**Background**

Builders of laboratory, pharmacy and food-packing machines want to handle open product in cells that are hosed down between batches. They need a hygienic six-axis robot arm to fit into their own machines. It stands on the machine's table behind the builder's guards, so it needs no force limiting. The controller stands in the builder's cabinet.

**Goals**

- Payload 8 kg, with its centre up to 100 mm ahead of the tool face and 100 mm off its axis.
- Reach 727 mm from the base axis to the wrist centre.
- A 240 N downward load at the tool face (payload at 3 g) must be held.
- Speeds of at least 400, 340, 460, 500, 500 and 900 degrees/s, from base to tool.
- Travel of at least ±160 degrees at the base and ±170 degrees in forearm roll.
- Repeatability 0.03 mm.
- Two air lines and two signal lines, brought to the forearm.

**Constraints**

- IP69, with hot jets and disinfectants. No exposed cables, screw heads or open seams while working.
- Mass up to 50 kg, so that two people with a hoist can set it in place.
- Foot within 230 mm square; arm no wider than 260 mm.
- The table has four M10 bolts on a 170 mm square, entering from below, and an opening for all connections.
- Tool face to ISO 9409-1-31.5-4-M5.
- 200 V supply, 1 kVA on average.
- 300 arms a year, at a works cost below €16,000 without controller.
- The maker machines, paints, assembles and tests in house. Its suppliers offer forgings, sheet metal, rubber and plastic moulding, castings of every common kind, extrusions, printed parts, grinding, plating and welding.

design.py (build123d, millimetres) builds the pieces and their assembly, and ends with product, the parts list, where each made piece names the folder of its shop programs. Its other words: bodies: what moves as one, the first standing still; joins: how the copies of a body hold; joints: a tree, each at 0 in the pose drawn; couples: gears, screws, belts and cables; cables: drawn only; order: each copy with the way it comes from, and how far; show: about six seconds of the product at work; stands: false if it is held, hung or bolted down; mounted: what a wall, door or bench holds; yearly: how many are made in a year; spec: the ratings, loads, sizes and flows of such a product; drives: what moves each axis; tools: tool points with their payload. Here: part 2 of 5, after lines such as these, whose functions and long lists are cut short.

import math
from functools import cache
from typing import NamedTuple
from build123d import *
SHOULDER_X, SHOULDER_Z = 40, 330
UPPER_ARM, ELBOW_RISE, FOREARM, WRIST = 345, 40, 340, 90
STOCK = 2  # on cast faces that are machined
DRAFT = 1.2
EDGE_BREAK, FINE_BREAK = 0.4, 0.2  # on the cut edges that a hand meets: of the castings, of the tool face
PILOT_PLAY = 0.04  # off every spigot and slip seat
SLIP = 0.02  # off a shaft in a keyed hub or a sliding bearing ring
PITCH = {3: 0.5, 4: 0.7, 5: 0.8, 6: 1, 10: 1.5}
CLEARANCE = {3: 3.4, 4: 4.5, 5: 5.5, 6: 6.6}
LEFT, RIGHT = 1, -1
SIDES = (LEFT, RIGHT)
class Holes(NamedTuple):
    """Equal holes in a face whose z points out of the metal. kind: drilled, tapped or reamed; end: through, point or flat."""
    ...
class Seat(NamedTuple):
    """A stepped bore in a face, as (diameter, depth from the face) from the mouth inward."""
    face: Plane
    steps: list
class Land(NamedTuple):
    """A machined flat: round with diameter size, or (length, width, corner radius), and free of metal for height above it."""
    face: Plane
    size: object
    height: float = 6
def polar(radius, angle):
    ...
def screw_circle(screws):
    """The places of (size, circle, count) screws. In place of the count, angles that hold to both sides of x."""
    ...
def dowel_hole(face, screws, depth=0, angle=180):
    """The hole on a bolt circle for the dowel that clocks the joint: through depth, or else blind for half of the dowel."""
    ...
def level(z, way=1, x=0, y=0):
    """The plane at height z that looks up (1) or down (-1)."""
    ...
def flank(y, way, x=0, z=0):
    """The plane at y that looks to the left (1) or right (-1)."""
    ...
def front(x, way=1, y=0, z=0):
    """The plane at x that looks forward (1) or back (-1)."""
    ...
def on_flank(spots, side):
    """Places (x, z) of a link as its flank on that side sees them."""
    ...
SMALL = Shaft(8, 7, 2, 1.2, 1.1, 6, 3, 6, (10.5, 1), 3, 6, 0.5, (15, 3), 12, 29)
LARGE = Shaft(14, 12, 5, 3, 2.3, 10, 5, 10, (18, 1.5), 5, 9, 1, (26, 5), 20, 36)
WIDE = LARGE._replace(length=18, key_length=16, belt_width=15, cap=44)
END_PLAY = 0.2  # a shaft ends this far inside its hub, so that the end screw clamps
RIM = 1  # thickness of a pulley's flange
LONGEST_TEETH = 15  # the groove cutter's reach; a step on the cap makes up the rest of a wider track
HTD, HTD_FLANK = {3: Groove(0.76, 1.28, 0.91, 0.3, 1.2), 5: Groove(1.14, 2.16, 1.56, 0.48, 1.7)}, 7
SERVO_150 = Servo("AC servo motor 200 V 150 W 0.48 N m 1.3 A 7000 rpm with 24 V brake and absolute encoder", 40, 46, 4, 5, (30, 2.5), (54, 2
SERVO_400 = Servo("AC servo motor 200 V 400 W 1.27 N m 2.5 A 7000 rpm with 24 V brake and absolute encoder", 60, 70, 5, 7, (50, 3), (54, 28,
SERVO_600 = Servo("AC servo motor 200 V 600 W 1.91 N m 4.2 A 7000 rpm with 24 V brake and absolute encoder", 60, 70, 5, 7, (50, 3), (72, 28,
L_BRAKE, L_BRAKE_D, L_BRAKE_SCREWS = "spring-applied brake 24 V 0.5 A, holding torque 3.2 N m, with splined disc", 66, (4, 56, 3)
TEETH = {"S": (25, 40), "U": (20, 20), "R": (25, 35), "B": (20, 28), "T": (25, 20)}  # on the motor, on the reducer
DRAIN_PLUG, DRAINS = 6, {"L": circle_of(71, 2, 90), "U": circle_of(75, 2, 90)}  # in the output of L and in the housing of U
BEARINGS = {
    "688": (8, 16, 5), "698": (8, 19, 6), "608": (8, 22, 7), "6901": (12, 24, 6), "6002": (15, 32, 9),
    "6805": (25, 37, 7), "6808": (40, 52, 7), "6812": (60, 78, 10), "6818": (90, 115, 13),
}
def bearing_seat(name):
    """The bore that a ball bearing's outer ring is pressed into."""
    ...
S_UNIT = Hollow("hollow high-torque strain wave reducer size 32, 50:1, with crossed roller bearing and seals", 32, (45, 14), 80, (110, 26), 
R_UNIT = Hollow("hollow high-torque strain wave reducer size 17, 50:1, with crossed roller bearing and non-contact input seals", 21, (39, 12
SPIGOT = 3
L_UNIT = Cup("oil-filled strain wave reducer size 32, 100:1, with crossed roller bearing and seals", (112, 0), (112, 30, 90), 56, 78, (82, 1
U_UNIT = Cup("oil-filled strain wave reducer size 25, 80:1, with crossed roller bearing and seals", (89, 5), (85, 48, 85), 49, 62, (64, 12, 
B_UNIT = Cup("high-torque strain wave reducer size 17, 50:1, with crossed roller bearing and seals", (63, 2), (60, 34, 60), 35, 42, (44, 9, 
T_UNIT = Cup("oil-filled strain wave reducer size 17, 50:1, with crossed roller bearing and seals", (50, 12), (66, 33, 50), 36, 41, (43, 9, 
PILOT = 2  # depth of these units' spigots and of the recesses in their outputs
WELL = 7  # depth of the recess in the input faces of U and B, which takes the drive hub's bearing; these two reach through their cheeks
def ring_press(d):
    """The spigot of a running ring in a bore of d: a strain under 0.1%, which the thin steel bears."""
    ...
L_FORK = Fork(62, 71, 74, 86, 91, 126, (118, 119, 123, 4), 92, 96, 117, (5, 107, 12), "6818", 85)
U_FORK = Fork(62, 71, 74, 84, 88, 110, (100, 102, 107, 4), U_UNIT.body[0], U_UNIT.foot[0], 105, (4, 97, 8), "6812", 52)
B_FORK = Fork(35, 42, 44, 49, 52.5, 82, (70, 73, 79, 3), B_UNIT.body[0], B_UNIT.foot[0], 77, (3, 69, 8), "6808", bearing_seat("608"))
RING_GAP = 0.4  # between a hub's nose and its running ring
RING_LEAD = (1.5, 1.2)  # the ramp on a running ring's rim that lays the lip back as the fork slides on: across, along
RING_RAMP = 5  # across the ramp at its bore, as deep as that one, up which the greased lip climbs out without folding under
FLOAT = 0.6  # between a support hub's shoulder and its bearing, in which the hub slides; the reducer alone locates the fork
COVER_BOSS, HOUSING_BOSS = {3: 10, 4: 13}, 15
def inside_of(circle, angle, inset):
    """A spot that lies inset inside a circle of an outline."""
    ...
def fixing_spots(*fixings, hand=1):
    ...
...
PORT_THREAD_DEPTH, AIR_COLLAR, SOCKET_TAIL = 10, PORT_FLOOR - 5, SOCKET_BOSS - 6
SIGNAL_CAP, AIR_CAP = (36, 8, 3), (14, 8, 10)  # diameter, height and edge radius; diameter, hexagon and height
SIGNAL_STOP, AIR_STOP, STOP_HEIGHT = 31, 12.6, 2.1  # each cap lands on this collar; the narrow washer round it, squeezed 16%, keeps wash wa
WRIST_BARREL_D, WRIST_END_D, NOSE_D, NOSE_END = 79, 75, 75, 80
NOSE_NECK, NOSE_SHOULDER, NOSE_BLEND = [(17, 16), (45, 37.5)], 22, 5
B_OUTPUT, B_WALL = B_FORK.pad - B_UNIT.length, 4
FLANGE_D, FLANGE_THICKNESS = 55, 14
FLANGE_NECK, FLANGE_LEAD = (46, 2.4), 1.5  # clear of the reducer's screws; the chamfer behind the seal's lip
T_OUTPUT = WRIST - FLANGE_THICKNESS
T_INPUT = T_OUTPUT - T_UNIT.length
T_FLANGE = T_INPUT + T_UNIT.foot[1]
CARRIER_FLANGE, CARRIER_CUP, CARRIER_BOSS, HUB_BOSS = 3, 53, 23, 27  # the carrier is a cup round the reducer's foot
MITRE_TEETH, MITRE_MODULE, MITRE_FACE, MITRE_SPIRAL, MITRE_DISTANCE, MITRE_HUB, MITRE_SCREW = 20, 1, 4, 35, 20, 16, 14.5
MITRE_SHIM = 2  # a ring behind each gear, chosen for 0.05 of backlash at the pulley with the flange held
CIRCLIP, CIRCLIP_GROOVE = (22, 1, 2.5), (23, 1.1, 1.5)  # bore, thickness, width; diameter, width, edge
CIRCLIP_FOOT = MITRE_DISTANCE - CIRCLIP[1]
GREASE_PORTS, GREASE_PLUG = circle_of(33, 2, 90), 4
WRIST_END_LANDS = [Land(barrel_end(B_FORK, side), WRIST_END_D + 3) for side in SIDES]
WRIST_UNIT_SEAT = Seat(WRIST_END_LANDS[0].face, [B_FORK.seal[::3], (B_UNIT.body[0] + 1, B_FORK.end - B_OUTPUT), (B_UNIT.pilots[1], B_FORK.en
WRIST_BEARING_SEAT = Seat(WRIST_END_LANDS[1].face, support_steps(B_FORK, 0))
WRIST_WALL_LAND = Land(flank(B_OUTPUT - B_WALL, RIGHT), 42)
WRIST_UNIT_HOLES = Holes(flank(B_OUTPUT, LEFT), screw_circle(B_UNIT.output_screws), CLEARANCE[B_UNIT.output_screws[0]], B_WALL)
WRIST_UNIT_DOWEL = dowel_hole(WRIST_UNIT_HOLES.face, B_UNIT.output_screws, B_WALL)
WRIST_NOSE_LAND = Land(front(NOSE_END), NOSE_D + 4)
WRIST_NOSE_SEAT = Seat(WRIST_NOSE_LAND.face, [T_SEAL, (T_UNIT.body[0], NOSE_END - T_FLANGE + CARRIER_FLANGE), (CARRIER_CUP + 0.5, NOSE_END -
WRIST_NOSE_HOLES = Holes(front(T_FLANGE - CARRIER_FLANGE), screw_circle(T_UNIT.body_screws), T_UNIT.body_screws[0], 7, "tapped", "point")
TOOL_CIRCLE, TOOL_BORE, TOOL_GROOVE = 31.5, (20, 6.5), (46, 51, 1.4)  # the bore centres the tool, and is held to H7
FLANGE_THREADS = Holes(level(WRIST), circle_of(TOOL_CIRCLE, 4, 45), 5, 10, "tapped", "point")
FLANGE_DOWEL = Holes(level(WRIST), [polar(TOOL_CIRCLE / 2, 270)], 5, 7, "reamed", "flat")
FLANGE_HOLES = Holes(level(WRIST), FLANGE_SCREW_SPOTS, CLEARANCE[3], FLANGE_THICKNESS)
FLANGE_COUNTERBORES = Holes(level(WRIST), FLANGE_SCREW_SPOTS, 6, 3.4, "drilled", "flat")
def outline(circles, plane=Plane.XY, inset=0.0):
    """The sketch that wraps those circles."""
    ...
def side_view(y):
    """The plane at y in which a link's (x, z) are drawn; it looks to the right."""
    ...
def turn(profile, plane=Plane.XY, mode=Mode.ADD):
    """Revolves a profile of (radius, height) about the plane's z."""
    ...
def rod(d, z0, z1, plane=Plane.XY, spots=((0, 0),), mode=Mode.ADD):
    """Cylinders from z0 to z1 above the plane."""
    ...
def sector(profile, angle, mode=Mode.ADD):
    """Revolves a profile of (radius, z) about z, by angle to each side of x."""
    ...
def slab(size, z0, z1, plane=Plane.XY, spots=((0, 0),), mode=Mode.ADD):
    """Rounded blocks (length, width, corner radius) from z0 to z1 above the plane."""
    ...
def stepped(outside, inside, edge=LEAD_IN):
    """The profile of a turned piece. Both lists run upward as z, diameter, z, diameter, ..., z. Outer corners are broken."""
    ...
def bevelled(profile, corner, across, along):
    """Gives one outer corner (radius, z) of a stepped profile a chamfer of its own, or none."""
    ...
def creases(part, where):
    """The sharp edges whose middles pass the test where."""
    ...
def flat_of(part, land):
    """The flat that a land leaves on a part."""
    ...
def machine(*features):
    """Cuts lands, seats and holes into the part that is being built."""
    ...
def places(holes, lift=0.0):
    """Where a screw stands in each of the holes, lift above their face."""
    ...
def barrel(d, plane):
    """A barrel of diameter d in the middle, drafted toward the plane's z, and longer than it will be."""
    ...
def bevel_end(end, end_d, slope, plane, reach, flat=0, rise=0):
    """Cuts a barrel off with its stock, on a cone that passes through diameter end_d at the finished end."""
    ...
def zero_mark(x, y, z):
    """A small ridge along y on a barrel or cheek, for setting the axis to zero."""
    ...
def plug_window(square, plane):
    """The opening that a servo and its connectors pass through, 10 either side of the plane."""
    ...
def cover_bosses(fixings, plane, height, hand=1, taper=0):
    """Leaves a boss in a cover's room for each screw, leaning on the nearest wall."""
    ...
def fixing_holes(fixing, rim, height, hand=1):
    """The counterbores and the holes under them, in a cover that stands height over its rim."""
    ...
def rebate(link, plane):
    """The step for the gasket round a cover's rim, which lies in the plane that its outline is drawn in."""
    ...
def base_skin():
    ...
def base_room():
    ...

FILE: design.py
@cache
def make_base():
    with BuildPart() as base:
        add(base_skin())
        add(base_room(), mode=Mode.SUBTRACT)
        machine(BASE_FOOT_LAND, BASE_PLATE_LAND, BASE_GASKET_LAND, BASE_MOUNTING, BASE_DOWELS, BASE_PLATE_HOLES)
        machine(BASE_TOP_LAND, BASE_RING_SEAT, BASE_DECK_LAND, BASE_UNDER_LAND, BASE_PILOT_SEAT, BASE_DECK_HOLES, BASE_DECK_DOWEL, BASE_SPACER_HOLES)
        chamfer(flat_of(base.part, BASE_FOOT_LAND).outer_wire().edges(), EDGE_BREAK)
    return base.part


def turret_neck(inset):
    """The collar, sloped at the back and scooped out under both cheeks."""
    lean = 0 if inset else math.tan(math.radians(BACK_DRAFT))
    (x0, z0), (x1, z1), (x2, z2) = ((x + inset + 100 * lean, z) for x, z in TURRET_BACK)
    with BuildPart() as neck:
        rod(COLLAR_D - 2 * inset, COLLAR_Z, SHOULDER_Z - 5)
        with BuildSketch(side_view(100)):
            with BuildLine():
                ThreePointArc((x0, z0), (x1, z1), (x2, z2))
                Polyline((x2, z2), (-120, z2), (-120, z0), (x0, z0))
            make_face()
        extrude(amount=200, dir=(-lean, -1, 0), mode=Mode.SUBTRACT)
        with BuildSketch(front(-100)):
            with BuildLine():
                scoop = [(y - inset, z - inset) for y, z in TURRET_SCOOP]
                FilletPolyline(*scoop, radius=SCOOP_RADIUS + inset)
                Polyline(scoop[2], (scoop[0][0], scoop[2][1]), scoop[0])
            make_face()
            mirror(about=Plane.YZ)
        extrude(amount=200, mode=Mode.SUBTRACT)
        fillet(creases(neck.part, lambda p: COLLAR_Z + 4 < p.Z < SHOULDER_Z - 6), NECK_EDGE - inset)
    return neck.part


@cache
def turret_skin():
    shoulder = flank(0, LEFT, SHOULDER_X, SHOULDER_Z)
    with BuildPart() as skin:
        add(turret_neck(0))
        barrel(BARREL_D, shoulder)
        fillet(creases(skin.part, lambda p: p.Z > COLLAR_Z + 4 and abs(p.Y) < 60), NECK_BLEND)
        bevel_end(L_FORK.end, BARREL_END_D, 6 / BARREL_CHAMFER, shoulder, 8, 7, 9)
        split(bisect_by=flank(0, LEFT))
        mirror(about=Plane.XZ)
        turn([(0, TURRET_FOOT - STOCK), (TURRET_STEP_D / 2, TURRET_FOOT - STOCK), (TURRET_STEP_D / 2, COLLAR_Z - 3), (COLLAR_D / 2, COLLAR_Z), (0, COLLAR_Z)])
        zero_mark(SHOULDER_X + BARREL_D / 2 - 1.1, 38, SHOULDER_Z)
        flat, width, top = COLLAR_FLAT
        for plane in (front(flat, z=TURRET_FOOT), flank(flat, LEFT, z=TURRET_FOOT)):
            slab((width, 2 * (top - TURRET_FOOT), 6), 0, 5, plane, mode=Mode.SUBTRACT)
    return skin.part


@cache
def turret_room():
    shoulder, end = flank(0, LEFT, SHOULDER_X, SHOULDER_Z), L_FORK.end + STOCK
    with BuildPart() as room:
        add(turret_neck(TURRET_WALL))
        rod(300, COLLAR_Z - 1, S_OUTPUT + TURRET_FLOOR + 1, mode=Mode.SUBTRACT)
        rod(BARREL_D - 10, L_MOTOR_FACE - STOCK, end, shoulder, mode=Mode.SUBTRACT)
        rod(BARREL_D - 2 * TURRET_WALL - 2, -39, L_MOTOR_FACE - STOCK, shoulder)
        turn([(0, -end), (55.5, -end), (55.5, -47), (52.5, -47), (52.5, -30), (0, -30)], shoulder)
        turn([(0, 0), (23, 0), (23, L_INPUT + STOCK), (54, L_INPUT + STOCK), (54, end), (0, end)], shoulder)
        turn([(0, TURRET_FOOT - STOCK), (85, TURRET_FOOT - STOCK), (85, S_OUTPUT - 4), (83, S_OUTPUT - STOCK), (48, S_OUTPUT - STOCK), (48, S_OUTPUT + 14), (0, S_OUTPUT + 14)])
    return room.part


@cache
def make_turret():
    with BuildPart() as turret:
        add(turret_skin())
        add(turret_room(), mode=Mode.SUBTRACT)
        machine(TURRET_FOOT_LAND, TURRET_SEAL_SEAT, TURRET_FLOOR_LAND, TURRET_PILOT_SEAT, TURRET_FLOOR_HOLES, TURRET_FLOOR_DOWEL)
        machine(*TURRET_END_LANDS, TURRET_UNIT_SEAT, TURRET_BEARING_SEAT, TURRET_MOTOR_LAND, TURRET_UNIT_HOLES, TURRET_UNIT_DOWEL, TURRET_MOTOR_HOLES)
    return turret.part


def arm_half(inset):
    """The left cheek, flowing into its half of the bridge."""
    inside = CHEEK_INSIDE + inset
    with BuildPart() as half:
        slab((300, 540, 1), inside, ARM_RIM + STOCK, flank(0, LEFT, 0, UPPER_ARM / 2))
        extrude(outline(BRIDGE, side_view(ARM_RIM), inset), ARM_RIM)
        fillet(creases(half.part, lambda p: abs(p.Y - inside) < 0.1 and abs(p.X) < 100 and 0 < p.Z < UPPER_ARM), BRIDGE_BLEND + inset)
        extrude(outline(CHEEK, side_view(ARM_RIM + STOCK), inset), ARM_RIM + 10, taper=0 if inset else -DRAFT, mode=Mode.INTERSECT)
        fillet(creases(half.part, lambda p: 5 < p.Y < ARM_RIM - 5), max(CHEEK_EDGE - inset, 3))
    return half.part


@cache
def arm_skin():
    with BuildPart() as skin:
        add(arm_half(0))
        for fork, z in ARM_FORKS:
            rod(fork.ring, fork.cheek - STOCK, fork.pad, flank(0, LEFT, 0, z))
        mirror(about=Plane.XZ)
        for circle, angle in ((CHEEK[0], 0), (CHEEK[3], U_MARK_ANGLE)):
            x, z, _ = inside_of(circle, angle, 0.6)
            zero_mark(x, ARM_RIM - 16, z)
    return skin.part


@cache
def arm_room():
    left, motor = flank(0, LEFT), Plane((U_MOTOR_X, U_MOTOR_FACE - 4, U_MOTOR_Z), x_dir=(0, 0, 1), z_dir=(0, 1, 0))
    with BuildPart() as room:
        add(arm_half(ARM_WALL))
        rod(HOUSING_BOSS, CHEEK_INSIDE - 8, ARM_HALF_WIDTH, left, fixing_spots(ARM_RIM_FIXING, hand=-LEFT), Mode.SUBTRACT)
        for fork, z in ARM_FORKS:
            rod(fork.flange + 10, fork.cheek, fork.pad + STOCK, flank(0, LEFT, 0, z), mode=Mode.SUBTRACT)
            rod(fork.bore - 2 * STOCK, fork.cheek - STOCK, ARM_RIM, flank(0, LEFT, 0, z))
        mirror(about=Plane.XZ)
        slab((120, 164, 1), U_MOTOR_FACE - U_WEB, U_MOTOR_FACE + STOCK, flank(0, LEFT, U_MOTOR_X, U_MOTOR_Z), mode=Mode.SUBTRACT)
        plug_window(SERVO_600.square - 1, motor)
        slab((24, 16, 7), CLIP_FACE - 14, CLIP_FACE + STOCK, flank(0, RIGHT), [(x - 3, z) for x, z in CLIPS], Mode.SUBTRACT)
    return room.part


@cache
def make_upper_arm():
    with BuildPart() as arm:
        add(arm_skin())
        add(arm_room(), mode=Mode.SUBTRACT)
        for side in SIDES:
            machine(ARM_RIM_LANDS[side], *ARM_HUBS[side][0], *ARM_HUBS[side][1], *ARM_COVER_THREADS[side])
        machine(*ARM_DOWELS, ARM_MOTOR_LAND, ARM_MOTOR_HOLES, *ARM_CLIP_LANDS, ARM_CLIP_HOLES)
    return arm.part


@cache
def arm_dome(inset):
    _, lean, radius = ARM_COVER
    start = ARM_RIM - STOCK
    with BuildPart() as dome:
        extrude(outline(CHEEK, side_view(start), inset - STOCK * math.tan(math.radians(lean))), start + inset - ARM_HALF_WIDTH, taper=lean)
        fillet(dome.edges().group_by(Axis.Y)[-1], radius - inset)
    return dome.part


@cache
def arm_cover_room():
    with BuildPart() as room:
        add(arm_dome(ARM_COVER[0]))
        extrude(outline(CHEEK, side_view(ARM_RIM - STOCK), ARM_COVER_RIM), ARM_RIM - STOCK - ARM_HALF_WIDTH, taper=2, mode=Mode.INTERSECT)
        cover_bosses(ARM_FIXINGS, flank(ARM_RIM - STOCK, LEFT), ARM_HALF_WIDTH - ARM_RIM, -LEFT, 2)
    return room.part


def arm_cover_casting(side):
    with BuildPart() as cover:
        add(arm_dome(0))
        add(arm_cover_room(), mode=Mode.SUBTRACT)
        if side == RIGHT:
            mirror(about=Plane.XZ, mode=Mode.REPLACE)
    return cover.part


def arm_cover_holes(side):
    return [fixing_holes(fixing, flank(side * ARM_RIM, side), ARM_HALF_WIDTH - ARM_RIM, -side) for fixing in ARM_FIXINGS]


def arm_cover_relief(side):
    d, depth = ARM_COVER_RELIEF
    return Land(flank(side * (ARM_RIM + depth), -side), d)


def arm_cover(side):
    with BuildPart() as cover:
        add(arm_cover_casting(side))
        machine(Land(flank(side * ARM_RIM, -side, -10, UPPER_ARM / 2), ARM_RIM_LANDS[side].size), arm_cover_relief(side))
        rebate("arm", side_view(side * ARM_RIM))
        for holes in arm_cover_holes(side):
            machine(*holes)
    return cover.part


def make_left_arm_cover():
    return arm_cover(LEFT)


def make_right_arm_cover():
    return arm_cover(RIGHT)


@cache
def elbow_skin():
    across, roll = flank(0, LEFT), front(0, z=ELBOW_RISE)
    with BuildPart() as skin:
        extrude(outline(ELBOW, front(-80)), 80)
        rod(2 * ELBOW[0][2], 0, 80, roll)
        barrel(ELBOW_BARREL_D, across)
        fillet(creases(skin.part, lambda p: abs(p.Y) < 70 and abs(p.X) < 75), ELBOW_BLEND)
        bevel_end(U_FORK.end, ELBOW_END_D, 6 / ELBOW_CHAMFER, across, 6.8, 12)
        turn([(0, ELBOW_NOSE + STOCK), (51, ELBOW_NOSE + STOCK), (56.5, ELBOW_NOSE - 3.5), (70, ELBOW_NOSE - 3.5), (70, 90), (0, 90)], roll, Mode.SUBTRACT)
        split(bisect_by=front(ELBOW_BACK - STOCK))
        split(bisect_by=across)
        mirror(about=Plane.XZ)
        x, z = polar(ELBOW_BARREL_D / 2 - 1.3, U_MARK_ANGLE)
        zero_mark(x, 41, z)
    return skin.part


@cache
def elbow_room():
    across, roll, end = flank(0, LEFT), front(0, z=ELBOW_RISE), U_FORK.end + STOCK
    inside, deck = ELBOW_BACK + BACK_WALL, R_DECK_BACK - STOCK
    with BuildPart() as room:
        extrude(outline(ELBOW, front(-60), ELBOW_WALL), 60)
        rod(2 * (ELBOW[0][2] - ELBOW_WALL), 0, 60, roll)
        rod(ELBOW_BARREL_D - 2 * ELBOW_WALL - 2, -50, 50, across)
        split(bisect_by=front(inside))
        split(bisect_by=front(deck, -1))
        rod(94, U_OUTPUT - U_WALL - 1.5, end, across, mode=Mode.SUBTRACT)
        rod(90, -end, -44, across, mode=Mode.SUBTRACT)
        turn([(0, -end), (37, -end), (37, -50), (34, -50), (34, -40), (0, -40)], across)
        turn([(0, 20), (13, 20), (13, U_OUTPUT + STOCK), (41, U_OUTPUT + STOCK), (41, end), (0, end)], across)
        turn([(0, 40), (19, 40), (19, R_DECK + STOCK), (44, R_DECK + STOCK), (44, ELBOW_NOSE + STOCK), (0, ELBOW_NOSE + STOCK)], roll)
        rod(29, ELBOW_BACK - STOCK, inside + 5, roll)
        plug_window(SERVO_150.square - 1, front(ELBOW_BACK - STOCK + 10, z=R_MOTOR_Z))
    return room.part


@cache
def make_elbow():
    with BuildPart() as elbow:
        add(elbow_skin())
        add(elbow_room(), mode=Mode.SUBTRACT)
        machine(*ELBOW_END_LANDS, ELBOW_UNIT_SEAT, ELBOW_BEARING_SEAT, ELBOW_WALL_LAND, ELBOW_UNIT_HOLES, ELBOW_UNIT_DOWEL)
        machine(ELBOW_NOSE_LAND, ELBOW_NOSE_SEAT, ELBOW_DECK_LAND, ELBOW_DECK_HOLES, ELBOW_DECK_DOWEL)
        machine(ELBOW_BACK_LAND, ELBOW_SHAFT_SEAT, ELBOW_HARNESS_SEAT, ELBOW_KEY_HOLES, ELBOW_MOTOR_HOLES, ELBOW_COVER_THREADS, ELBOW_SPACER_HOLES)
        machine(ELBOW_POST_HOLE, ELBOW_POST_THREAD)
    return elbow.part

@cache
def elbow_dome(inset):
    _, lean, radius = ELBOW_COVER
    start = ELBOW_BACK + COVER_STOCK
    with BuildPart() as dome:
        extrude(outline(ELBOW, front(start), inset), ELBOW_TAIL + inset - start, taper=lean)
        with BuildSketch(side_view(70)):
            top, foot = ((x + 1.1 * inset, z) for x, z in ELBOW_BEVEL)
            Polygon(foot, top, (top[0], 110), (-110, 110), (-110, foot[1]), align=None)
        extrude(amount=140, mode=Mode.SUBTRACT)
        fillet(creases(dome.part, lambda p: p.X < start - 5), radius - inset)
    return dome.part


ELBOW_COVER_LAND = Land(front(ELBOW_BACK, z=20), ELBOW_BACK_LAND.size)
ELBOW_COVER_HOLES = [fixing_holes(fixing, front(ELBOW_BACK, -1), ELBOW_BACK - ELBOW_TAIL) for fixing in ELBOW_FIXINGS]


@cache
def elbow_cover_room():
    with BuildPart() as room:
        add(elbow_dome(ELBOW_COVER[0]))
        cover_bosses(ELBOW_FIXINGS, front(ELBOW_TAIL), ELBOW_BACK + 2 * COVER_STOCK - ELBOW_TAIL)
    return room.part


def make_elbow_cover():
    with BuildPart() as cover:
        add(elbow_dome(0))
        add(elbow_cover_room(), mode=Mode.SUBTRACT)
        machine(ELBOW_COVER_LAND)
        rebate("elbow", front(ELBOW_BACK))
        for holes in ELBOW_COVER_HOLES:
            machine(*holes)
    return cover.part


def forearm_section(x, flat, top, bottom, fullness, inset, side):
    """Flat sides at y = side, and a crown above and below them that is part of a superellipse."""
    crowns = []
    for height in (top, -bottom):
        half = FOREARM_RIM / (1 - (flat / abs(height)) ** fullness) ** (1 / fullness) - inset
        high = abs(height) - inset
        edge = math.atan2(high * (1 - (side / half) ** fullness) ** (1 / fullness), side)
        angles = [edge + (math.pi - 2 * edge) * k / 16 for k in range(17)]
        radii = [(abs(math.cos(a) / half) ** fullness + (math.sin(a) / high) ** fullness) ** (-1 / fullness) for a in angles]
        points = [Vector(x, r * math.cos(a), math.copysign(r * math.sin(a), height)) for r, a in zip(radii, angles)]
        crowns.append(Edge.make_spline(points, parameters=list(range(17))))
    upper, lower = crowns
    return Face(Wire([upper, Edge.make_line(upper @ 1, lower @ 1), lower, Edge.make_line(lower @ 0, upper @ 0)]))


def forearm_side(advance=0):
    """The outline of the forearm's covers."""
    (tail_x, tail), (bow_x, half, bow) = SIDE_TAIL, SIDE_BOW
    return [(FOREARM, 0, FORK_RADIUS), (bow_x + advance, half - bow, bow), (tail_x + advance, 0, tail), (bow_x + advance, bow - half, bow)]


@cache
def fork_gap(wall=0):
    with BuildPart() as gap:
        with BuildSketch(side_view(B_FORK.cheek + wall)):
            with BuildLine():
                wedge = [(x - wall * math.sqrt(2), z) for x, z in FORK_GAP]
                FilletPolyline(*wedge, radius=FORK_GAP_RADII[0] - wall)
                Polyline(wedge[2], (410, wedge[2][1]), (410, wedge[0][1]), wedge[0])
            make_face()
        extrude(amount=2 * (B_FORK.cheek + wall))
        fillet(creases(gap.part, lambda p: abs(p.Z) < 50 and p.X < FOREARM and abs(p.Y) > 1), FORK_GAP_RADII[1] + wall)
    return gap.part


@cache
def forearm_skin():
    with BuildPart() as skin:
        loft([forearm_section(*row, 0, FOREARM_RIM) for row in FOREARM_ROWS])
        extrude(outline([(FOREARM, 0, FORK_RADIUS + 0.2), (40, 0, 62)], side_view(70)), 140, mode=Mode.INTERSECT)
        with BuildSketch(front(0)):
            y, z = FOREARM_LEDGE
            Polygon((y, z), (y + 20, z), (y + 20, z + 10), (y - 10, z + 10), align=None)
            mirror(about=Plane.YZ)
            mirror(about=Plane.XZ)
        extrude(amount=FOREARM + FORK_RADIUS, mode=Mode.SUBTRACT)
        add(fork_gap(), mode=Mode.SUBTRACT)
        for side in SIDES:
            rod(B_FORK.ring - 1, B_FORK.cheek - STOCK, B_FORK.pad, flank(0, side, FOREARM))
        extrude(outline(PORT_PAD, level(PORT_TOP + STOCK)), PORT_FLOOR - 6 - PORT_TOP - STOCK, taper=-8)
    return skin.part


@cache
def forearm_room():
    inside = MOTOR_FACE - SIDE_WALL
    with BuildPart() as body:
        loft([forearm_section(*row, FOREARM_WALL, inside) for row in FOREARM_ROWS[1:-2]], ruled=True)
        split(bisect_by=front(R_OUTPUT + R_WALL))
        extrude(outline(PORT_PAD, level(PORT_FLOOR), 2), 20, mode=Mode.SUBTRACT)
        slab((40, 40, 12), SOCKET_BOSS, PORT_TOP, spots=[(x - 8, y + math.copysign(5, y)) for x, y in SIGNAL_PORTS], mode=Mode.SUBTRACT)
    with BuildPart() as pocket:
        extrude(outline(forearm_side(8), side_view(FOREARM_RIM), 4.5), FOREARM_RIM - MOTOR_FACE - STOCK)
        with BuildSketch(flank(0, LEFT)):
            with Locations(*((x, z + math.copysign(6, z)) for x, z in FOREARM_COVER_THREADS[LEFT].spots)):
                SlotCenterToCenter(12, COVER_BOSS[3], 90)
        extrude(amount=FOREARM_HALF_WIDTH, mode=Mode.SUBTRACT)
        rod(2 * FORK_RADIUS, 0, B_FORK.pad + 1.5, flank(0, LEFT, FOREARM), mode=Mode.SUBTRACT)
        slab((96, 32, 8), inside - 4, MOTOR_FACE + 4, flank(0, LEFT, 158))
        for x in WRIST_MOTOR_X.values():
            plug_window(SERVO_150.square - 1, Plane((x, MOTOR_FACE, 0), x_dir=(0, 0, 1), z_dir=(0, 1, 0)))
    with BuildPart() as room:
        add(pocket.part)
        mirror(about=Plane.XZ)
        add(body.part)
        add(fork_gap(FOREARM_WALL - 0.5), mode=Mode.SUBTRACT)
        for side in SIDES:
            rod(B_FORK.bore - 2 * STOCK, B_FORK.cheek - STOCK, FOREARM_RIM, flank(0, side, FOREARM))
        turn([(0, FOREARM_ROWS[0][0]), (48, FOREARM_ROWS[0][0]), (48, 76), (42, 76), (42, R_OUTPUT - STOCK), (20, R_OUTPUT - STOCK), (20, 100), (0, 100)], front(0))
    return room.part


@cache
def make_forearm():
    with BuildPart() as forearm:
        add(forearm_skin())
        add(forearm_room(), mode=Mode.SUBTRACT)
        machine(FOREARM_BACK_LAND, FOREARM_UNIT_SEAT, FOREARM_UNIT_HOLES, FOREARM_UNIT_DOWEL, PORT_LAND, *SIGNAL_SEATS, *AIR_SEATS)
        rod(SIGNAL_THREAD[0], PORT_TOP - PORT_THREAD_DEPTH, PORT_TOP, spots=SIGNAL_PORTS, mode=Mode.SUBTRACT)
        rod(AIR_THREAD[0], PORT_TOP - PORT_THREAD_DEPTH, PORT_TOP, spots=AIR_PORTS, mode=Mode.SUBTRACT)
        r, depth = AIR_GLAND[0] / 2, AIR_GLAND[1]
        for seat in AIR_SEATS:
            turn([(0, -depth), (r, -depth), (r, -AIR_LEAD[1]), (AIR_MOUTH / 2, 0), (0, 0)], seat.face, Mode.SUBTRACT)
        for side in SIDES:
            machine(*FOREARM_HUBS[side], FOREARM_MOTOR_LANDS[side], FOREARM_MOTOR_HOLES[side], FOREARM_COVER_THREADS[side])
        machine(FOREARM_HUB_DOWEL, FOREARM_CLAMP_LAND, FOREARM_CLAMP_HOLES)
        chamfer(flat_of(forearm.part, PORT_LAND).outer_wire().edges(), EDGE_BREAK)
    return forearm.part


FOREARM_COVER_LAND = Land(flank(FOREARM_RIM, RIGHT, 230), FOREARM_RIM_LANDS[LEFT].size)
FOREARM_COVER_HOLES = [fixing_holes(fixing, flank(FOREARM_RIM, LEFT), FOREARM_HALF_WIDTH - FOREARM_RIM) for fixing in FOREARM_FIXINGS]


def forearm_dome(rows):
    with BuildPart() as dome:
        loft([outline(forearm_side(advance), side_view(y), inset) for y, advance, inset in rows])
    return dome.part


@cache
def forearm_cover_room():
    with BuildPart() as room:
        add(forearm_dome(COVER_ROOM_ROWS))
        cover_bosses(FOREARM_FIXINGS, flank(0, LEFT), FOREARM_HALF_WIDTH)
    return room.part


@cache
def forearm_cover_skin():
    with BuildPart() as skin:
        add(forearm_dome(COVER_ROWS))
        extrude(outline(forearm_side(), side_view(COVER_ROWS[0][0])), COVER_ROWS[0][0] - FOREARM_RIM + COVER_STOCK)
    return skin.part


def make_forearm_cover():
    with BuildPart() as cover:
        add(forearm_cover_skin())
        add(forearm_cover_room(), mode=Mode.SUBTRACT)
        machine(FOREARM_COVER_LAND)
        rebate("forearm", side_view(FOREARM_RIM))
        for holes in FOREARM_COVER_HOLES:
            machine(*holes)
    return cover.part


@cache
def wrist_skin():
    end, bevel = NOSE_END + STOCK, 2.2
    with BuildPart() as run_out:  # of the blend, beside the barrel's ends
        with BuildSketch():
            Polygon((25, B_FORK.end - bevel), (39, B_FORK.end - bevel), (48, NOSE_D / 2 + 0.5), (48, 50), (25, 50), align=None)
            mirror(about=Plane.XZ)
        extrude(amount=25, both=True)
        rod(WRIST_BARREL_D + 0.1, -60, 60, flank(0, LEFT), mode=Mode.SUBTRACT)
    with BuildPart() as skin:
        rod(WRIST_BARREL_D, -50, 50, flank(0, LEFT))
        with BuildSketch():
            with BuildLine():
                FilletPolyline(*NOSE_NECK, (NOSE_END - 1, NOSE_D / 2), radius=NOSE_SHOULDER)
                Polyline((NOSE_END - 1, NOSE_D / 2), (end, NOSE_D / 2 - 2), (end, 0), (NOSE_NECK[0][0], 0), NOSE_NECK[0])
            make_face()
        revolve(axis=Axis.X)
        fillet(creases(skin.part, lambda p: abs(p.Y) < 45 and 5 < p.X < 60), NOSE_BLEND)
        for side in SIDES:
            bevel_end(B_FORK.end, WRIST_END_D, 1, flank(0, side), bevel)
        add(run_out.part, mode=Mode.SUBTRACT)
    return skin.part


def wrist_cores():
    """The profiles of the three cores: left, right and nose."""
    end, step, floor = B_FORK.end + STOCK, T_FLANGE - CARRIER_FLANGE + STOCK, T_INPUT - CARRIER_FLANGE + STOCK
    return (
        (flank(0, LEFT), [(0, B_OUTPUT - B_WALL - STOCK), (9, B_OUTPUT - B_WALL - STOCK), (9, B_OUTPUT + STOCK), (29, B_OUTPUT + STOCK), (29, end), (0, end)]),
        (flank(0, RIGHT), [(0, B_WALL + STOCK - B_OUTPUT), (24, B_WALL + STOCK - B_OUTPUT), (24, end), (0, end)]),
        (front(0), [(0, 8), (12, 8), (12, 33), (18.5, 33), (18.5, floor), (25, floor), (25, step), (31.5, step), (31.5, NOSE_END + STOCK), (0, NOSE_END + STOCK)]),
    )


@cache
def make_wrist():
    with BuildPart() as wrist:
        add(wrist_skin())
        for plane, profile in wrist_cores():
            turn(profile, plane, Mode.SUBTRACT)
        machine(*WRIST_END_LANDS, WRIST_UNIT_SEAT, WRIST_BEARING_SEAT, WRIST_WALL_LAND, WRIST_UNIT_HOLES, WRIST_UNIT_DOWEL)
        machine(WRIST_NOSE_LAND, WRIST_NOSE_SEAT, WRIST_NOSE_HOLES)
    return wrist.part


# ================================================================ turned pieces

FORKS = {"L": L_FORK, "U": U_FORK, "B": B_FORK}
R_SHAFT_FLANGE = R_DECK - R_UNIT.shaft[1]
R_WHEEL_HUB, R_SCREW_SPOTS = (36, 8), (0, 90)
S_PLATE_THICKNESS = 5
S_MOTOR_FACE = DECK_UNDER - S_SPACER - S_PLATE_THICKNESS
S_TUBE, TUBE_FLANGE = (29, 25, 128), 3  # outside, bore, free end
R_GUIDE_FOOT, R_GUIDE = R_OUTPUT + SPIGOT, (28, 13, 4)  # diameter, length, radius of its bell mouth
R_TUBE, R_TUBE_FOOT = (19, 17, R_GUIDE_FOOT + 6), ELBOW_BACK - R_SPACER - TUBE_FLANGE  # outside, bore, front end
R_FLAT = (12, 14)  # for each set screw of the R wheel: from the axis, long


def inner_ring(bearing):
    """The largest shoulder that touches only the inner ring."""
    d, outside, _ = BEARINGS[bearing]
    return round(d + 0.3 * (outside - d), 1)


def ring_spigot(fork):
    return 2.5 if fork is B_FORK else 4


def ring_profile(fork):
    end = fork.cheek + ring_spigot(fork)
    profile = stepped([fork.ring_face, fork.ring, fork.cheek, ring_press(fork.bore), end], [fork.ring_face, fork.nose + RING_GAP, end])
    profile = bevelled(profile, (fork.ring / 2, fork.ring_face), *RING_LEAD)
    return bevelled(profile, ((fork.nose + RING_GAP) / 2, fork.ring_face), -RING_RAMP, RING_LEAD[1])


def hub_outside(fork):
    """A hub from its nose outward: through the running ring, the pilot in the cheek, the flange."""
    return [fork.nose, fork.cheek + ring_spigot(fork) + 0.3, fork.bore - PILOT_PLAY, fork.pad, fork.flange, fork.top]


def journal(fork):
    """Where the support bearing begins and ends."""
    outer = fork.end - fork.seal[3]
    return outer - BEARINGS[fork.bearing][2], outer


def pulley_foot(axis):
    """Where a belt drive's pulleys stand, from the middle of the link."""
    return U_MOTOR_FACE + SERVO_600.shoulder if axis == "U" else MOTOR_FACE + SERVO_150.shoulder


def support_profile(fork):
    (z0, outer), d = journal(fork), BEARINGS[fork.bearing][0] - SLIP
    z1 = outer + FLOAT
    if fork is L_FORK:
        return stepped([z0, d, z1, *hub_outside(fork)], [z0, fork.passage, fork.top])
    outside = [z0, d, z1, inner_ring(fork.bearing), z1 + 4, *hub_outside(fork)]
    if fork is U_FORK:
        return stepped(outside, [z0, fork.passage, z1 + 9, fork.nose - 10, fork.top])
    groove, width, edge = CIRCLIP_GROOVE
    mouth = [CIRCLIP_FOOT - edge, fork.passage, CIRCLIP_FOOT, groove, CIRCLIP_FOOT + width]
    return stepped([mouth[0], HUB_BOSS, *outside], [*mouth, fork.passage, pulley_foot("T") - THRUST_RING, 18, fork.top])


def input_hub_profile(fork, unit, bearing):
    """A plate that holds the reducer to the cheek. Its boss stands in the reducer's well and carries the bearing beside the pulley."""
    start, (_, outside, width) = fork.pad - WELL, BEARINGS[bearing]
    return stepped([start, -unit.pilots[0] - PILOT_PLAY, fork.pad, fork.flange, fork.top], [start, bearing_seat(bearing), start + width, outside - 4, fork.top])


def shaft_seat(shaft):
    return shaft.d - SLIP


def seat_length(shaft):
    return shaft.length - END_PLAY


def pulley_outside(shaft, teeth):
    return round(teeth * shaft.pitch / math.pi - HTD[shaft.pitch].under, 2)


def pulley_height(shaft):
    """From a pulley's foot to where the belt's track between the flanges begins and ends."""
    start = shaft.hub[1] + RIM
    return start, start + shaft.belt_width + shaft.side_play


def pulley_teeth(shaft):
    """From a pulley's foot to where its teeth begin and end."""
    start, end = pulley_height(shaft)
    return start, min(end, start + LONGEST_TEETH)


def pulley_profile(shaft, teeth):
    d, (start, end) = pulley_outside(shaft, teeth), pulley_teeth(shaft)
    return stepped([0, shaft.hub[0], shaft.hub[1], round(d) + 4, start, d, end], [0, shaft.d, shaft.length, shaft.recess, end], 0.3)


def cap_profile(shaft):
    end, top = pulley_teeth(shaft)[1], pulley_height(shaft)[1]
    return stepped([shaft.length, shaft.recess - 0.1, end, *[shaft.hub[0], top] * (top > end), shaft.cap, top + RIM], [shaft.length, 0, top + RIM], 0.3)


def cap_holes(shaft):
    top = level(pulley_height(shaft)[1] + RIM)
    depth = top.origin.Z - shaft.length
    return [Holes(top, [(0, 0)], shaft.recess - 4, depth - CAP_WEB, "drilled", "flat"), Holes(top, [(0, 0)], CLEARANCE[shaft.screw], depth)]


L_WEB, CAP_WEB, THRUST_RING = 8, 1.5, 1  # the last keeps a hub off its bearing's outer ring
B_COLLAR, U_COLLAR = B_FORK.pad - B_UNIT.hub, U_FORK.pad - U_UNIT.hub
# The U and B shafts run in a bearing at each side of the wave generator: one beside the pulley, one in the reducer's output.
U_NEAR_BEARING, U_FAR_BEARING = U_FORK.pad - WELL, U_OUTPUT + U_UNIT.output[1] - BEARINGS["6901"][2]
B_NEAR_BEARING, B_FAR_BEARING = B_FORK.pad - WELL, B_OUTPUT + B_UNIT.output[1] - BEARINGS["688"][2]
U_SHAFT_END, B_SHAFT_END = U_FAR_BEARING + END_PLAY, B_FAR_BEARING + END_PLAY
T_SEATS = {"T": pulley_foot("T"), "T gear": T_INPUT + T_UNIT.hub}  # where the pulley and the wave generator stand on the two mitre shafts
T_BEARINGS = {"T": "608", "T gear": "698"}
T_SPANS = {name: (MITRE_DISTANCE + BEARINGS[size][2], T_SEATS[name] - THRUST_RING - BEARINGS[size][2]) for name, size in T_BEARINGS.items()}  # between the bearings
T_SHIMS = {"T": T_SPANS["T"][0], "T gear": T_SPANS["T gear"][1] - MITRE_SHIM}  # under the bearing that goes in last, chosen for 0 to 0.05 of end play
T_COLLARS = {"T": (T_SHIMS["T"] + MITRE_SHIM, T_SPANS["T"][1]), "T gear": (T_SPANS["T gear"][0], T_SHIMS["T gear"])}
S_WHEEL_TEETH = tuple(S_MOTOR_FACE + SERVO_400.shoulder + pulley_height(WIDE)[1] - z for z in (LONGEST_TEETH, 0))
S_WHEEL_FOOT = S_WHEEL_TEETH[0]
S_INPUT = DECK - S_UNIT.shaft[1]
R_WHEEL_TEETH = tuple(SERVO_150.shoulder + z for z in pulley_height(SMALL))  # behind the elbow's back wall
S_WHEEL_D, R_WHEEL_D = pulley_outside(WIDE, TEETH["S"][1]), pulley_outside(SMALL, TEETH["R"][1])
S_WHEEL_BORE = 31.5
R_JOURNAL = BEARINGS["6805"][0]
CAP_FOOT, CAP_HEAD = PORT_TOP - PORT_THREAD_DEPTH + 1, PORT_TOP + STOP_HEIGHT
CAP_NECK = PORT_TOP - 2.5  # where the thread reliefs begin
SIGNAL_CAP_EDGE, AIR_CAP_KNOB = (SIGNAL_CAP[0] / 2, CAP_HEAD + SIGNAL_CAP[1]), CAP_HEAD + 3

PROFILES = {
    "S ring": stepped([BASE_TOP - 5, ring_press(S_RING[1]), BASE_TOP, S_RING[0], S_RING[3]], [BASE_TOP - 5, S_RING[2], S_RING[3]]),
    "R ring": stepped([FOREARM_BACK - 2, R_RING[0], FOREARM_BACK, ring_press(R_RING[1]), FOREARM_BACK + 4], [FOREARM_BACK - 2, R_RING[2], FOREARM_BACK + 4]),
    **{f"{axis} ring": ring_profile(fork) for axis, fork in FORKS.items()},
    **{f"{axis} support hub": support_profile(fork) for axis, fork in FORKS.items()},
    "L drive hub": stepped(
        [L_FORK.ring_face - PILOT + 0.2, -L_UNIT.pilots[1] - PILOT_PLAY, L_FORK.ring_face, *hub_outside(L_FORK)],
        [L_FORK.ring_face - PILOT + 0.2, L_UNIT.output[2] + 2, L_FORK.ring_face + L_WEB, L_FORK.nose - 10, L_FORK.top],
    ),
    "U drive hub": input_hub_profile(U_FORK, U_UNIT, "6002"),
    "B drive hub": input_hub_profile(B_FORK, B_UNIT, "608"),
    "T carrier": stepped(
        [MITRE_DISTANCE - 1.5, CARRIER_BOSS, T_INPUT - 2 * CARRIER_FLANGE, 35, T_INPUT - CARRIER_FLANGE, CARRIER_CUP, T_FLANGE - CARRIER_FLANGE, T_UNIT.body[0] - PILOT_PLAY, T_FLANGE],
        [MITRE_DISTANCE - 1.5, 15, MITRE_DISTANCE, bearing_seat("698"), T_INPUT - PILOT, T_UNIT.pilots[0], T_INPUT - END_PLAY, T_UNIT.foot[0] + 0.2, T_FLANGE],
    ),
    "U shaft": stepped(
        [
            U_SHAFT_END, BEARINGS["6901"][0] - SLIP, U_COLLAR - seat_length(LARGE), shaft_seat(LARGE), U_COLLAR, inner_ring("6002"), U_NEAR_BEARING, BEARINGS["6002"][0],
            pulley_foot("U") - THRUST_RING - END_PLAY, shaft_seat(LARGE), pulley_foot("U") + seat_length(LARGE),
        ],
        [U_SHAFT_END, 0, pulley_foot("U") + seat_length(LARGE)],
    ),
    "B shaft": stepped(
        [B_SHAFT_END, shaft_seat(SMALL), B_COLLAR, inner_ring("608"), B_NEAR_BEARING, SMALL.d, B_NEAR_BEARING + BEARINGS["608"][2], shaft_seat(SMALL), pulley_foot("B") + seat_length(SMALL)],
        [B_SHAFT_END, 0, pulley_foot("B") + seat_length(SMALL)], 0.3,
    ),
    **{
        f"{name} shaft": stepped(
            [8, shaft_seat(SMALL), MITRE_DISTANCE, SMALL.d, T_COLLARS[name][0], inner_ring(T_BEARINGS[name]), T_COLLARS[name][1], SMALL.d, seat - THRUST_RING, shaft_seat(SMALL), seat + seat_length(SMALL)],
            [8, 0, seat + seat_length(SMALL)], 0.3,
        )
        for name, seat in T_SEATS.items()
    },
    "R shaft": stepped(
        [ELBOW_BACK - R_WHEEL_TEETH[1], R_JOURNAL - PILOT_PLAY, ELBOW_BACK, R_JOURNAL, R_SHAFT_FLANGE - 4, R_UNIT.shaft[0] + 2, R_SHAFT_FLANGE, R_JOURNAL - PILOT_PLAY, R_SHAFT_FLANGE + PILOT - 0.2],
        [ELBOW_BACK - R_WHEEL_TEETH[1], R_UNIT.bore, R_SHAFT_FLANGE + PILOT - 0.2],
    ),
    "S wheel": stepped([S_WHEEL_FOOT, S_WHEEL_D, S_INPUT + SPIGOT], [S_WHEEL_FOOT, S_WHEEL_BORE, S_INPUT, S_UNIT.shaft[0], S_INPUT + SPIGOT], 0.3),
    "R wheel": stepped([0, inner_ring("6805"), R_WHEEL_TEETH[0] - R_WHEEL_HUB[1], R_WHEEL_HUB[0], R_WHEEL_TEETH[0], R_WHEEL_D, R_WHEEL_TEETH[1]], [0, R_JOURNAL, R_WHEEL_TEETH[1]], 0.3),
    "Small pulley cap": cap_profile(SMALL),
    "Large pulley cap": cap_profile(LARGE),
    "Wide pulley cap": cap_profile(WIDE),
    "Tool flange": bevelled(
        stepped(
            [T_OUTPUT - PILOT + 0.2, -T_UNIT.pilots[1] - PILOT_PLAY, T_OUTPUT, FLANGE_NECK[0], T_OUTPUT + FLANGE_NECK[1], FLANGE_D, WRIST],
            [T_OUTPUT - PILOT + 0.2, 0, WRIST - TOOL_BORE[1], TOOL_BORE[0], WRIST],
        ),
        (FLANGE_D / 2, T_OUTPUT + FLANGE_NECK[1]), FLANGE_LEAD, FLANGE_LEAD,
    ),
    "Signal cap": bevelled(
        stepped([CAP_FOOT, SIGNAL_THREAD[0], CAP_NECK, SIGNAL_THREAD[0] - 2.2, PORT_TOP, SIGNAL_STOP, CAP_HEAD, SIGNAL_CAP[0], SIGNAL_CAP_EDGE[1]], [CAP_FOOT, 0, SIGNAL_CAP_EDGE[1]], 0.3),
        SIGNAL_CAP_EDGE, 0, 0,
    ),
    "Air cap": bevelled(
        stepped(
            [CAP_FOOT, AIR_THREAD[0], CAP_NECK, AIR_THREAD[0] - 1.5, PORT_TOP, AIR_STOP, CAP_HEAD, AIR_CAP[0], AIR_CAP_KNOB, AIR_CAP[1] + 1.5, CAP_HEAD + AIR_CAP[2]],
            [CAP_FOOT, 0, CAP_HEAD + AIR_CAP[2]], 0.3,
        ),
        ((AIR_CAP[1] + 1.5) / 2, CAP_HEAD + AIR_CAP[2]), 2, 1.5,
    ),
}
for name, (size, pitch) in (("Signal cap", SIGNAL_THREAD), ("Air cap", AIR_THREAD)):
    PROFILES[name] = bevelled(PROFILES[name], (size / 2, CAP_FOOT), 0.7 * pitch, 0.7 * pitch)
PROFILES["Air cap"] = bevelled(PROFILES["Air cap"], (AIR_STOP / 2, PORT_TOP), 0.1, 0.1)  # leaves its collar a land round the port's cone


def through(z, spots, size, depth, way=1):
    return Holes(level(z, way), spots, CLEARANCE[size], depth)

def hub_holes(axis, side):
    """A hub's holes by their use. The left hub drives, and is dowelled to the cheek and the reducer."""
    fork, unit = FORKS[axis], {"L": L_UNIT, "U": U_UNIT, "B": B_UNIT}[axis]
    top, flange = level(fork.top), fork.top - fork.pad
    holes = {"cheek screws": through(fork.top, screw_circle(fork.screws), fork.screws[0], flange)}
    if axis == "B":
        holes["cover screw"] = Holes(top, B_COVER_SCREW, 3, flange, "tapped") if side == LEFT else Holes(top, B_COVER_SCREW, 3, 5, "tapped", "point")
    else:
        holes["cover screws"] = through(fork.top, on_flank([polar(fork.screws[1] / 2, angle) for *_, angle in ARM_HUB_FIXINGS[axis].spots], side), 4, flange)
    if side == LEFT:
        screws, depth = (unit.output_screws, L_WEB) if axis == "L" else (unit.body_screws, flange)
        web = fork.ring_face + L_WEB if axis == "L" else fork.top
        holes["reducer screws"] = through(web, screw_circle(screws), screws[0], depth)
        holes["reducer dowel"] = dowel_hole(level(web), screws, depth)
        holes["cheek dowel"] = dowel_hole(top, fork.screws, flange)
        if axis in DRAINS:
            holes["ways to the filler and drain"] = Holes(level(web), DRAINS[axis], DRAIN_PLUG + 1, depth)
    elif axis == "B":
        holes["grease ways"] = Holes(top, GREASE_PORTS, GREASE_PLUG - PITCH[GREASE_PLUG], fork.top - journal(fork)[0])
        holes["grease plugs"] = Holes(top, GREASE_PORTS, GREASE_PLUG, GREASE_PLUG + 2, "tapped")
    return holes


def unit_top(unit):
    return unit.body[1] + unit.flange[1] + SPIGOT


def tube_holes(unit, deck):
    return through(deck + unit_top(unit) + TUBE_FLANGE, screw_circle(unit.tube_screws), 3, TUBE_FLANGE)


def end_hole(shaft, z, way):
    return Holes(level(z, way), [(0, 0)], shaft.screw, shaft.screw_length - 0.5, "tapped", "point")


B_COVER_SCREW = [(x - FOREARM, z) for x, z in fixing_spots(FOREARM_HUB_FIXING)]
HUB_HOLES = {f"{axis} {kind} hub": hub_holes(axis, side) for axis in FORKS for kind, side in (("drive", LEFT), ("support", RIGHT))}
HOLES = {
    **{name: list(holes.values()) for name, holes in HUB_HOLES.items()},
    "T carrier": [through(T_FLANGE, screw_circle(T_UNIT.body_screws), T_UNIT.body_screws[0], CARRIER_FLANGE)],
    "U shaft": [end_hole(LARGE, U_SHAFT_END, -1), end_hole(LARGE, pulley_foot("U") + seat_length(LARGE), 1)],
    "B shaft": [end_hole(SMALL, B_SHAFT_END, -1), end_hole(SMALL, pulley_foot("B") + seat_length(SMALL), 1)],
    **{f"{name} shaft": [end_hole(SMALL, seat + seat_length(SMALL), 1)] for name, seat in T_SEATS.items()},
    "R shaft": [through(R_SHAFT_FLANGE, screw_circle(R_UNIT.input_screws), 3, 4)],
    "S wheel": [Holes(level(S_WHEEL_FOOT, -1), screw_circle(S_UNIT.input_screws), 3.2, S_INPUT - S_WHEEL_FOOT)],
    "Small pulley cap": cap_holes(SMALL),
    "Large pulley cap": cap_holes(LARGE),
    "Wide pulley cap": cap_holes(WIDE),
    "Tool flange": [FLANGE_COUNTERBORES, FLANGE_HOLES, FLANGE_THREADS, FLANGE_DOWEL],
}
COUNTERSINK, SUNK_HOLES = 6.8, ("cheek screws", "reducer screws")  # for ISO 10642 M3, in the hubs of the wrist


def key_middle(shaft, shoulder, way):
    return shoulder + way * (shaft.key_length / 2 + 0.1)


KEYS = {  # the middles of each shaft's keys
    "U": [key_middle(LARGE, U_COLLAR, -1), key_middle(LARGE, pulley_foot("U"), 1)],
    "B": [key_middle(SMALL, B_COLLAR, -1), key_middle(SMALL, pulley_foot("B"), 1)],
    **{name: [MITRE_SCREW, key_middle(SMALL, seat, 1)] for name, seat in T_SEATS.items()},
}


def turned_piece(name):
    with BuildPart() as piece:
        turn(PROFILES[name])
        machine(*HOLES.get(name, ()))
    return piece.part


def make_s_ring():
    return turned_piece("S ring")


def make_r_ring():
    return turned_piece("R ring")


@cache
def make_running_ring(axis):
    return turned_piece(f"{axis} ring")


def make_hub(name):
    """The drive and support hubs. Those of the wrist lie under a belt, so their screws are countersunk."""
    with BuildPart() as hub:
        add(turned_piece(name))
        if name.startswith("B"):
            for holes in (holes for use, holes in HUB_HOLES[name].items() if use in SUNK_HOLES):
                for place in places(holes):
                    turn([(0, -COUNTERSINK / 2), (COUNTERSINK / 2, 0), (0, 0)], Plane(place), Mode.SUBTRACT)
    return hub.part


def make_t_carrier():
    return turned_piece("T carrier")


def make_r_shaft():
    height, length = R_FLAT
    with BuildPart() as shaft:
        add(turned_piece("R shaft"))
        for angle in R_SCREW_SPOTS:
            with BuildSketch(radial(180 - angle, height, ELBOW_BACK - R_WHEEL_TEETH[1])):
                Rectangle(2 * length, R_JOURNAL)
            extrude(amount=1, mode=Mode.SUBTRACT)
    return shaft.part


def key_place(shaft, z):
    """The foot of a key whose middle is at z."""
    return radial(0, shaft.d / 2 - shaft.key_depth, z)


@cache
def make_shaft(axis):
    shaft = LARGE if axis == "U" else SMALL
    with BuildPart() as piece:
        add(turned_piece(f"{axis} shaft"))
        for z in KEYS[axis]:
            with BuildSketch(key_place(shaft, z)):
                SlotOverall(shaft.key_length, shaft.key)
            extrude(amount=shaft.key, mode=Mode.SUBTRACT)
    return piece.part


def groove_side(shaft, d):
    """One side of the groove on a pulley's x: the root's centre, both ends of the flank, the tip's centre, and where the tip runs out."""
    form, flank_way, across = HTD[shaft.pitch], Vector(polar(1, HTD_FLANK)), Vector(polar(1, HTD_FLANK + 90))
    root = Vector(d / 2 - form.depth + form.root, 0)
    beside = root + across * (form.root + form.tip)
    length = math.sqrt((d / 2 - form.tip) ** 2 - beside.dot(across) ** 2) - beside.dot(flank_way)
    foot, tip = root + across * form.root, beside + flank_way * length
    return [(point.X, point.Y) for point in (root, foot, foot + flank_way * length, tip, tip.normalized() * d / 2)]


def belt_grooves(shaft, d, teeth, z0, z1):
    form, (root, foot, head, _, out) = HTD[shaft.pitch], groove_side(shaft, d)
    with BuildSketch(mode=Mode.PRIVATE) as groove:
        with BuildLine():
            RadiusArc((root[0] - form.root, 0), foot, form.root)
            Line(foot, head)
            RadiusArc(head, out, -form.tip)
            Polyline(out, (d / 2 + 1, out[1]), (d / 2 + 1, 0))
            mirror(about=Plane.XZ)
        make_face()
    with BuildSketch(level(z0)) as grooves:
        with PolarLocations(0, teeth):
            add(groove.sketch)
    extrude(grooves.sketch, z1 - z0, dir=(0, 0, 1), mode=Mode.SUBTRACT)


def hub_keyway(shaft, z0, z1):
    with BuildSketch(level(z0)) as keyway:
        Rectangle(shaft.d / 2 + shaft.hub_depth, shaft.key, align=(Align.MIN, Align.CENTER))
    extrude(keyway.sketch, z1 - z0, mode=Mode.SUBTRACT)


@cache
def make_pulley(shaft, teeth):
    with BuildPart() as pulley:
        turn(pulley_profile(shaft, teeth))
        belt_grooves(shaft, pulley_outside(shaft, teeth), teeth, *pulley_teeth(shaft))
        hub_keyway(shaft, 0, shaft.length)
    return pulley.part


@cache
def make_pulley_cap(size):
    return turned_piece(f"{size} pulley cap")


def make_s_wheel():
    with BuildPart() as wheel:
        add(turned_piece("S wheel"))
        belt_grooves(WIDE, S_WHEEL_D, TEETH["S"][1], *S_WHEEL_TEETH)
    return wheel.part


def radial(angle, radius, z):
    return Plane((*polar(radius, angle), z), x_dir=(0, 0, 1), z_dir=(*polar(1, angle), 0))


R_WHEEL_HOLES = [Holes(radial(a, R_WHEEL_HUB[0] / 2, R_WHEEL_TEETH[0] - R_WHEEL_HUB[1] / 2), [(0, 0)], 3, 7, "tapped") for a in R_SCREW_SPOTS]


def make_r_wheel():
    with BuildPart() as wheel:
        turn(PROFILES["R wheel"])
        belt_grooves(SMALL, R_WHEEL_D, TEETH["R"][1], *R_WHEEL_TEETH)
        machine(*R_WHEEL_HOLES)
    return wheel.part


def make_tool_flange():
    inner, outer, depth = TOOL_GROOVE
    with BuildPart() as flange:
        add(turned_piece("Tool flange"))
        turn([(inner / 2, WRIST - depth), (outer / 2, WRIST - depth), (outer / 2, WRIST), (inner / 2, WRIST)], mode=Mode.SUBTRACT)
        mouths = flange.edges().group_by(Axis.Z)[-1]
        chamfer([edge for edge in mouths if round(2 * edge.radius, 2) in (inner, outer, FLANGE_COUNTERBORES.d)], FINE_BREAK)
    return flange.part


def make_signal_cap():
    with BuildPart() as cap:
        turn(PROFILES["Signal cap"])
        fillet(cap.edges().sort_by(Axis.Z)[-1], SIGNAL_CAP[2])
    return cap.part


def make_air_cap():
    with BuildPart() as cap:
        turn(PROFILES["Air cap"])
        with BuildSketch(level(AIR_CAP_KNOB)):
            Circle(AIR_CAP[0] / 2)
            RegularPolygon(AIR_CAP[1] / 2, 6, major_radius=False, mode=Mode.SUBTRACT)
        extrude(amount=AIR_CAP[2], mode=Mode.SUBTRACT)
    return cap.part


def make_s_tube():
    """Turns with the output and keeps the harness off the fast hollow shaft."""
    (d, bore, end), top = S_TUBE, DECK + unit_top(S_UNIT)
    with BuildPart() as tube:
        turn(stepped([end, d, top, S_UNIT.tube_screws[1] + 7, top + TUBE_FLANGE], [end, bore, top + TUBE_FLANGE]))
        machine(tube_holes(S_UNIT, DECK))
    return tube.part


def make_r_tube():
    """Does the same in the long R shaft, but stands still: the elbow holds its rear end, and the guide turns round its front end."""
    d, bore, end = R_TUBE
    return sleeve(d, bore, R_TUBE_FOOT, end)


def make_r_guide():
    """Turns with the forearm, and leads the twisting harness out of the R tube over a bell mouth."""
    (d, length, bell), (tube, bore, end) = R_GUIDE, R_TUBE
    top = R_GUIDE_FOOT + length
    with BuildPart() as guide:
        rod(R_UNIT.pilots[1] - 0.3, R_GUIDE_FOOT, R_GUIDE_FOOT + TUBE_FLANGE)
        rod(d, R_GUIDE_FOOT, top)
        rod(bore, R_GUIDE_FOOT, top, mode=Mode.SUBTRACT)
        fillet(guide.edges().filter_by(GeomType.CIRCLE).group_by(Axis.Z)[-1].sort_by(SortBy.RADIUS)[0], bell)
        machine(Seat(level(R_GUIDE_FOOT, -1), [(tube + 0.4, end + 1 - R_GUIDE_FOOT)]), tube_holes(R_UNIT, R_DECK))
    return guide.part


L_TUBE_HOLES = through(L_TUBE_FOOT + TUBE_FLANGE, [polar(L_LANE, angle) for angle in L_TUBE_SCREWS], 3, TUBE_FLANGE)
L_LANES = [L_LANE_PITCH * (k - (L_COMB[0] - 1) / 2) for k in range(L_COMB[0])]  # the last is that of the thick cable


def make_l_tube():
    """Stands still on the L servo and lines the turning hub. The harness comes in by the notch, on the x side, and each line
    is pressed into its own seat in the comb. The comb is open inward, so the brake passes it and no plug has to."""
    (d, bore, end), (notch, notch_end), (_, length, sweep) = L_TUBE, L_TUBE_NOTCH, L_COMB
    inside = L_BRAKE_D / 2 + 0.3
    with BuildPart() as tube:
        turn(stepped([L_TUBE_FOOT, d, end], [L_TUBE_FOOT, 2 * inside, L_TUBE_FOOT + TUBE_FLANGE, bore, end], 0.4))
        sector([(inside - 1, L_TUBE_FOOT), (d, L_TUBE_FOOT), (d, notch_end), (inside - 1, notch_end)], notch, Mode.SUBTRACT)
        sector([(inside, end - length), (bore / 2 + 0.5, end - length), (bore / 2 + 0.5, end), (inside, end)], sweep + 1.5)
        with BuildSketch(level(end - length)):
            for angle in L_LANES:
                grip = (POWER_D if angle == L_LANES[-1] else CABLE_D) - 0.3
                with Locations(Rot(0, 0, angle) * Pos(L_LANE, 0)):
                    Circle(grip / 2)
                    Rectangle(CABLE_D, grip - 0.7, align=(Align.MAX, Align.CENTER))
        extrude(amount=length, mode=Mode.SUBTRACT)
        machine(L_TUBE_HOLES)
    return tube.part


def make_bundle_clamp():
    """Its foot is screwed to the forearm's right wall at z = 0. Its arm reaches in through the slot under the B servo, and holds the harness's bush."""
    (length, width, thickness, drop), (d, long) = BUNDLE_CLAMP_FOOT, BUNDLE_CLAMP
    eye = front(0, 1, drop - BUNDLE_DROP, -MOTOR_FACE)
    with BuildPart() as clamp:
        slab((length, width, 4), 0, thickness)
        slab((long, 5, 1), -MOTOR_FACE, 0, spots=[(0, width / 2 - 2.5)])
        rod(d, -long / 2, long / 2, eye)
        rod(R_TUBE[1], -long / 2, long / 2, eye, mode=Mode.SUBTRACT)
        machine(through(thickness, BUNDLE_CLAMP_SCREWS, 4, thickness))
    return clamp.part


def make_lead_post():
    """Its foot is screwed to the elbow's back at z = 0. Its tip has a seat for each lead of the R servo, and behind them a slot for the tie."""
    (width, length, thickness), (x, y), half = LEAD_POST_FOOT, LEAD_POST_SCREW, LEAD_SEAT + CABLE_D / 2
    slot = [size + 0.6 for size in LEAD_TIE]
    with BuildPart() as post:
        turn(stepped([ELBOW_BACK - half, LEAD_POST, thickness], [ELBOW_BACK - half, 0, thickness]))
        slab((width, length, 4), 0, thickness, spots=[(x, y / 2)])
        with BuildSketch(front(0, y=LEAD_POST / 2, z=ELBOW_BACK)):
            with Locations(*((0, side * half) for side in SIDES)):
                SlotCenterToCenter(CABLE_D, CABLE_D, 90)
        extrude(amount=LEAD_POST, both=True, mode=Mode.SUBTRACT)
        with BuildSketch(flank(0, LEFT, z=ELBOW_BACK + half + slot[1] / 2)):
            Rectangle(*slot)
        extrude(amount=LEAD_POST, both=True, mode=Mode.SUBTRACT)
        machine(through(thickness, [LEAD_POST_SCREW], 4, thickness))
    return post.part


def make_lead_tie():
    """As it lies, drawn tight round both leads and the post's tip, in the post's frame."""
    (width, thickness), (head, height), r, corner = LEAD_TIE, LEAD_TIE_HEAD, LEAD_POST / 2, 0.2
    half, plane = LEAD_SEAT + CABLE_D / 2, front(-width / 2, z=ELBOW_BACK)
    loop = [(r, -LEAD_SEAT, CABLE_D / 2), (r, LEAD_SEAT, CABLE_D / 2), (corner - r, half, corner), (corner - r, -half, corner)]
    with BuildPart() as tie:
        extrude(outline(loop, plane, -thickness), width)
        extrude(outline(loop, plane), width, mode=Mode.SUBTRACT)
        slab((head, head, 1), r + thickness / 2, r + thickness / 2 + height, flank(0, RIGHT, z=ELBOW_BACK))
    return tie.part


def connector_kind(line):
    return "power" if "power" in line else "air" if "air" in line else "data"
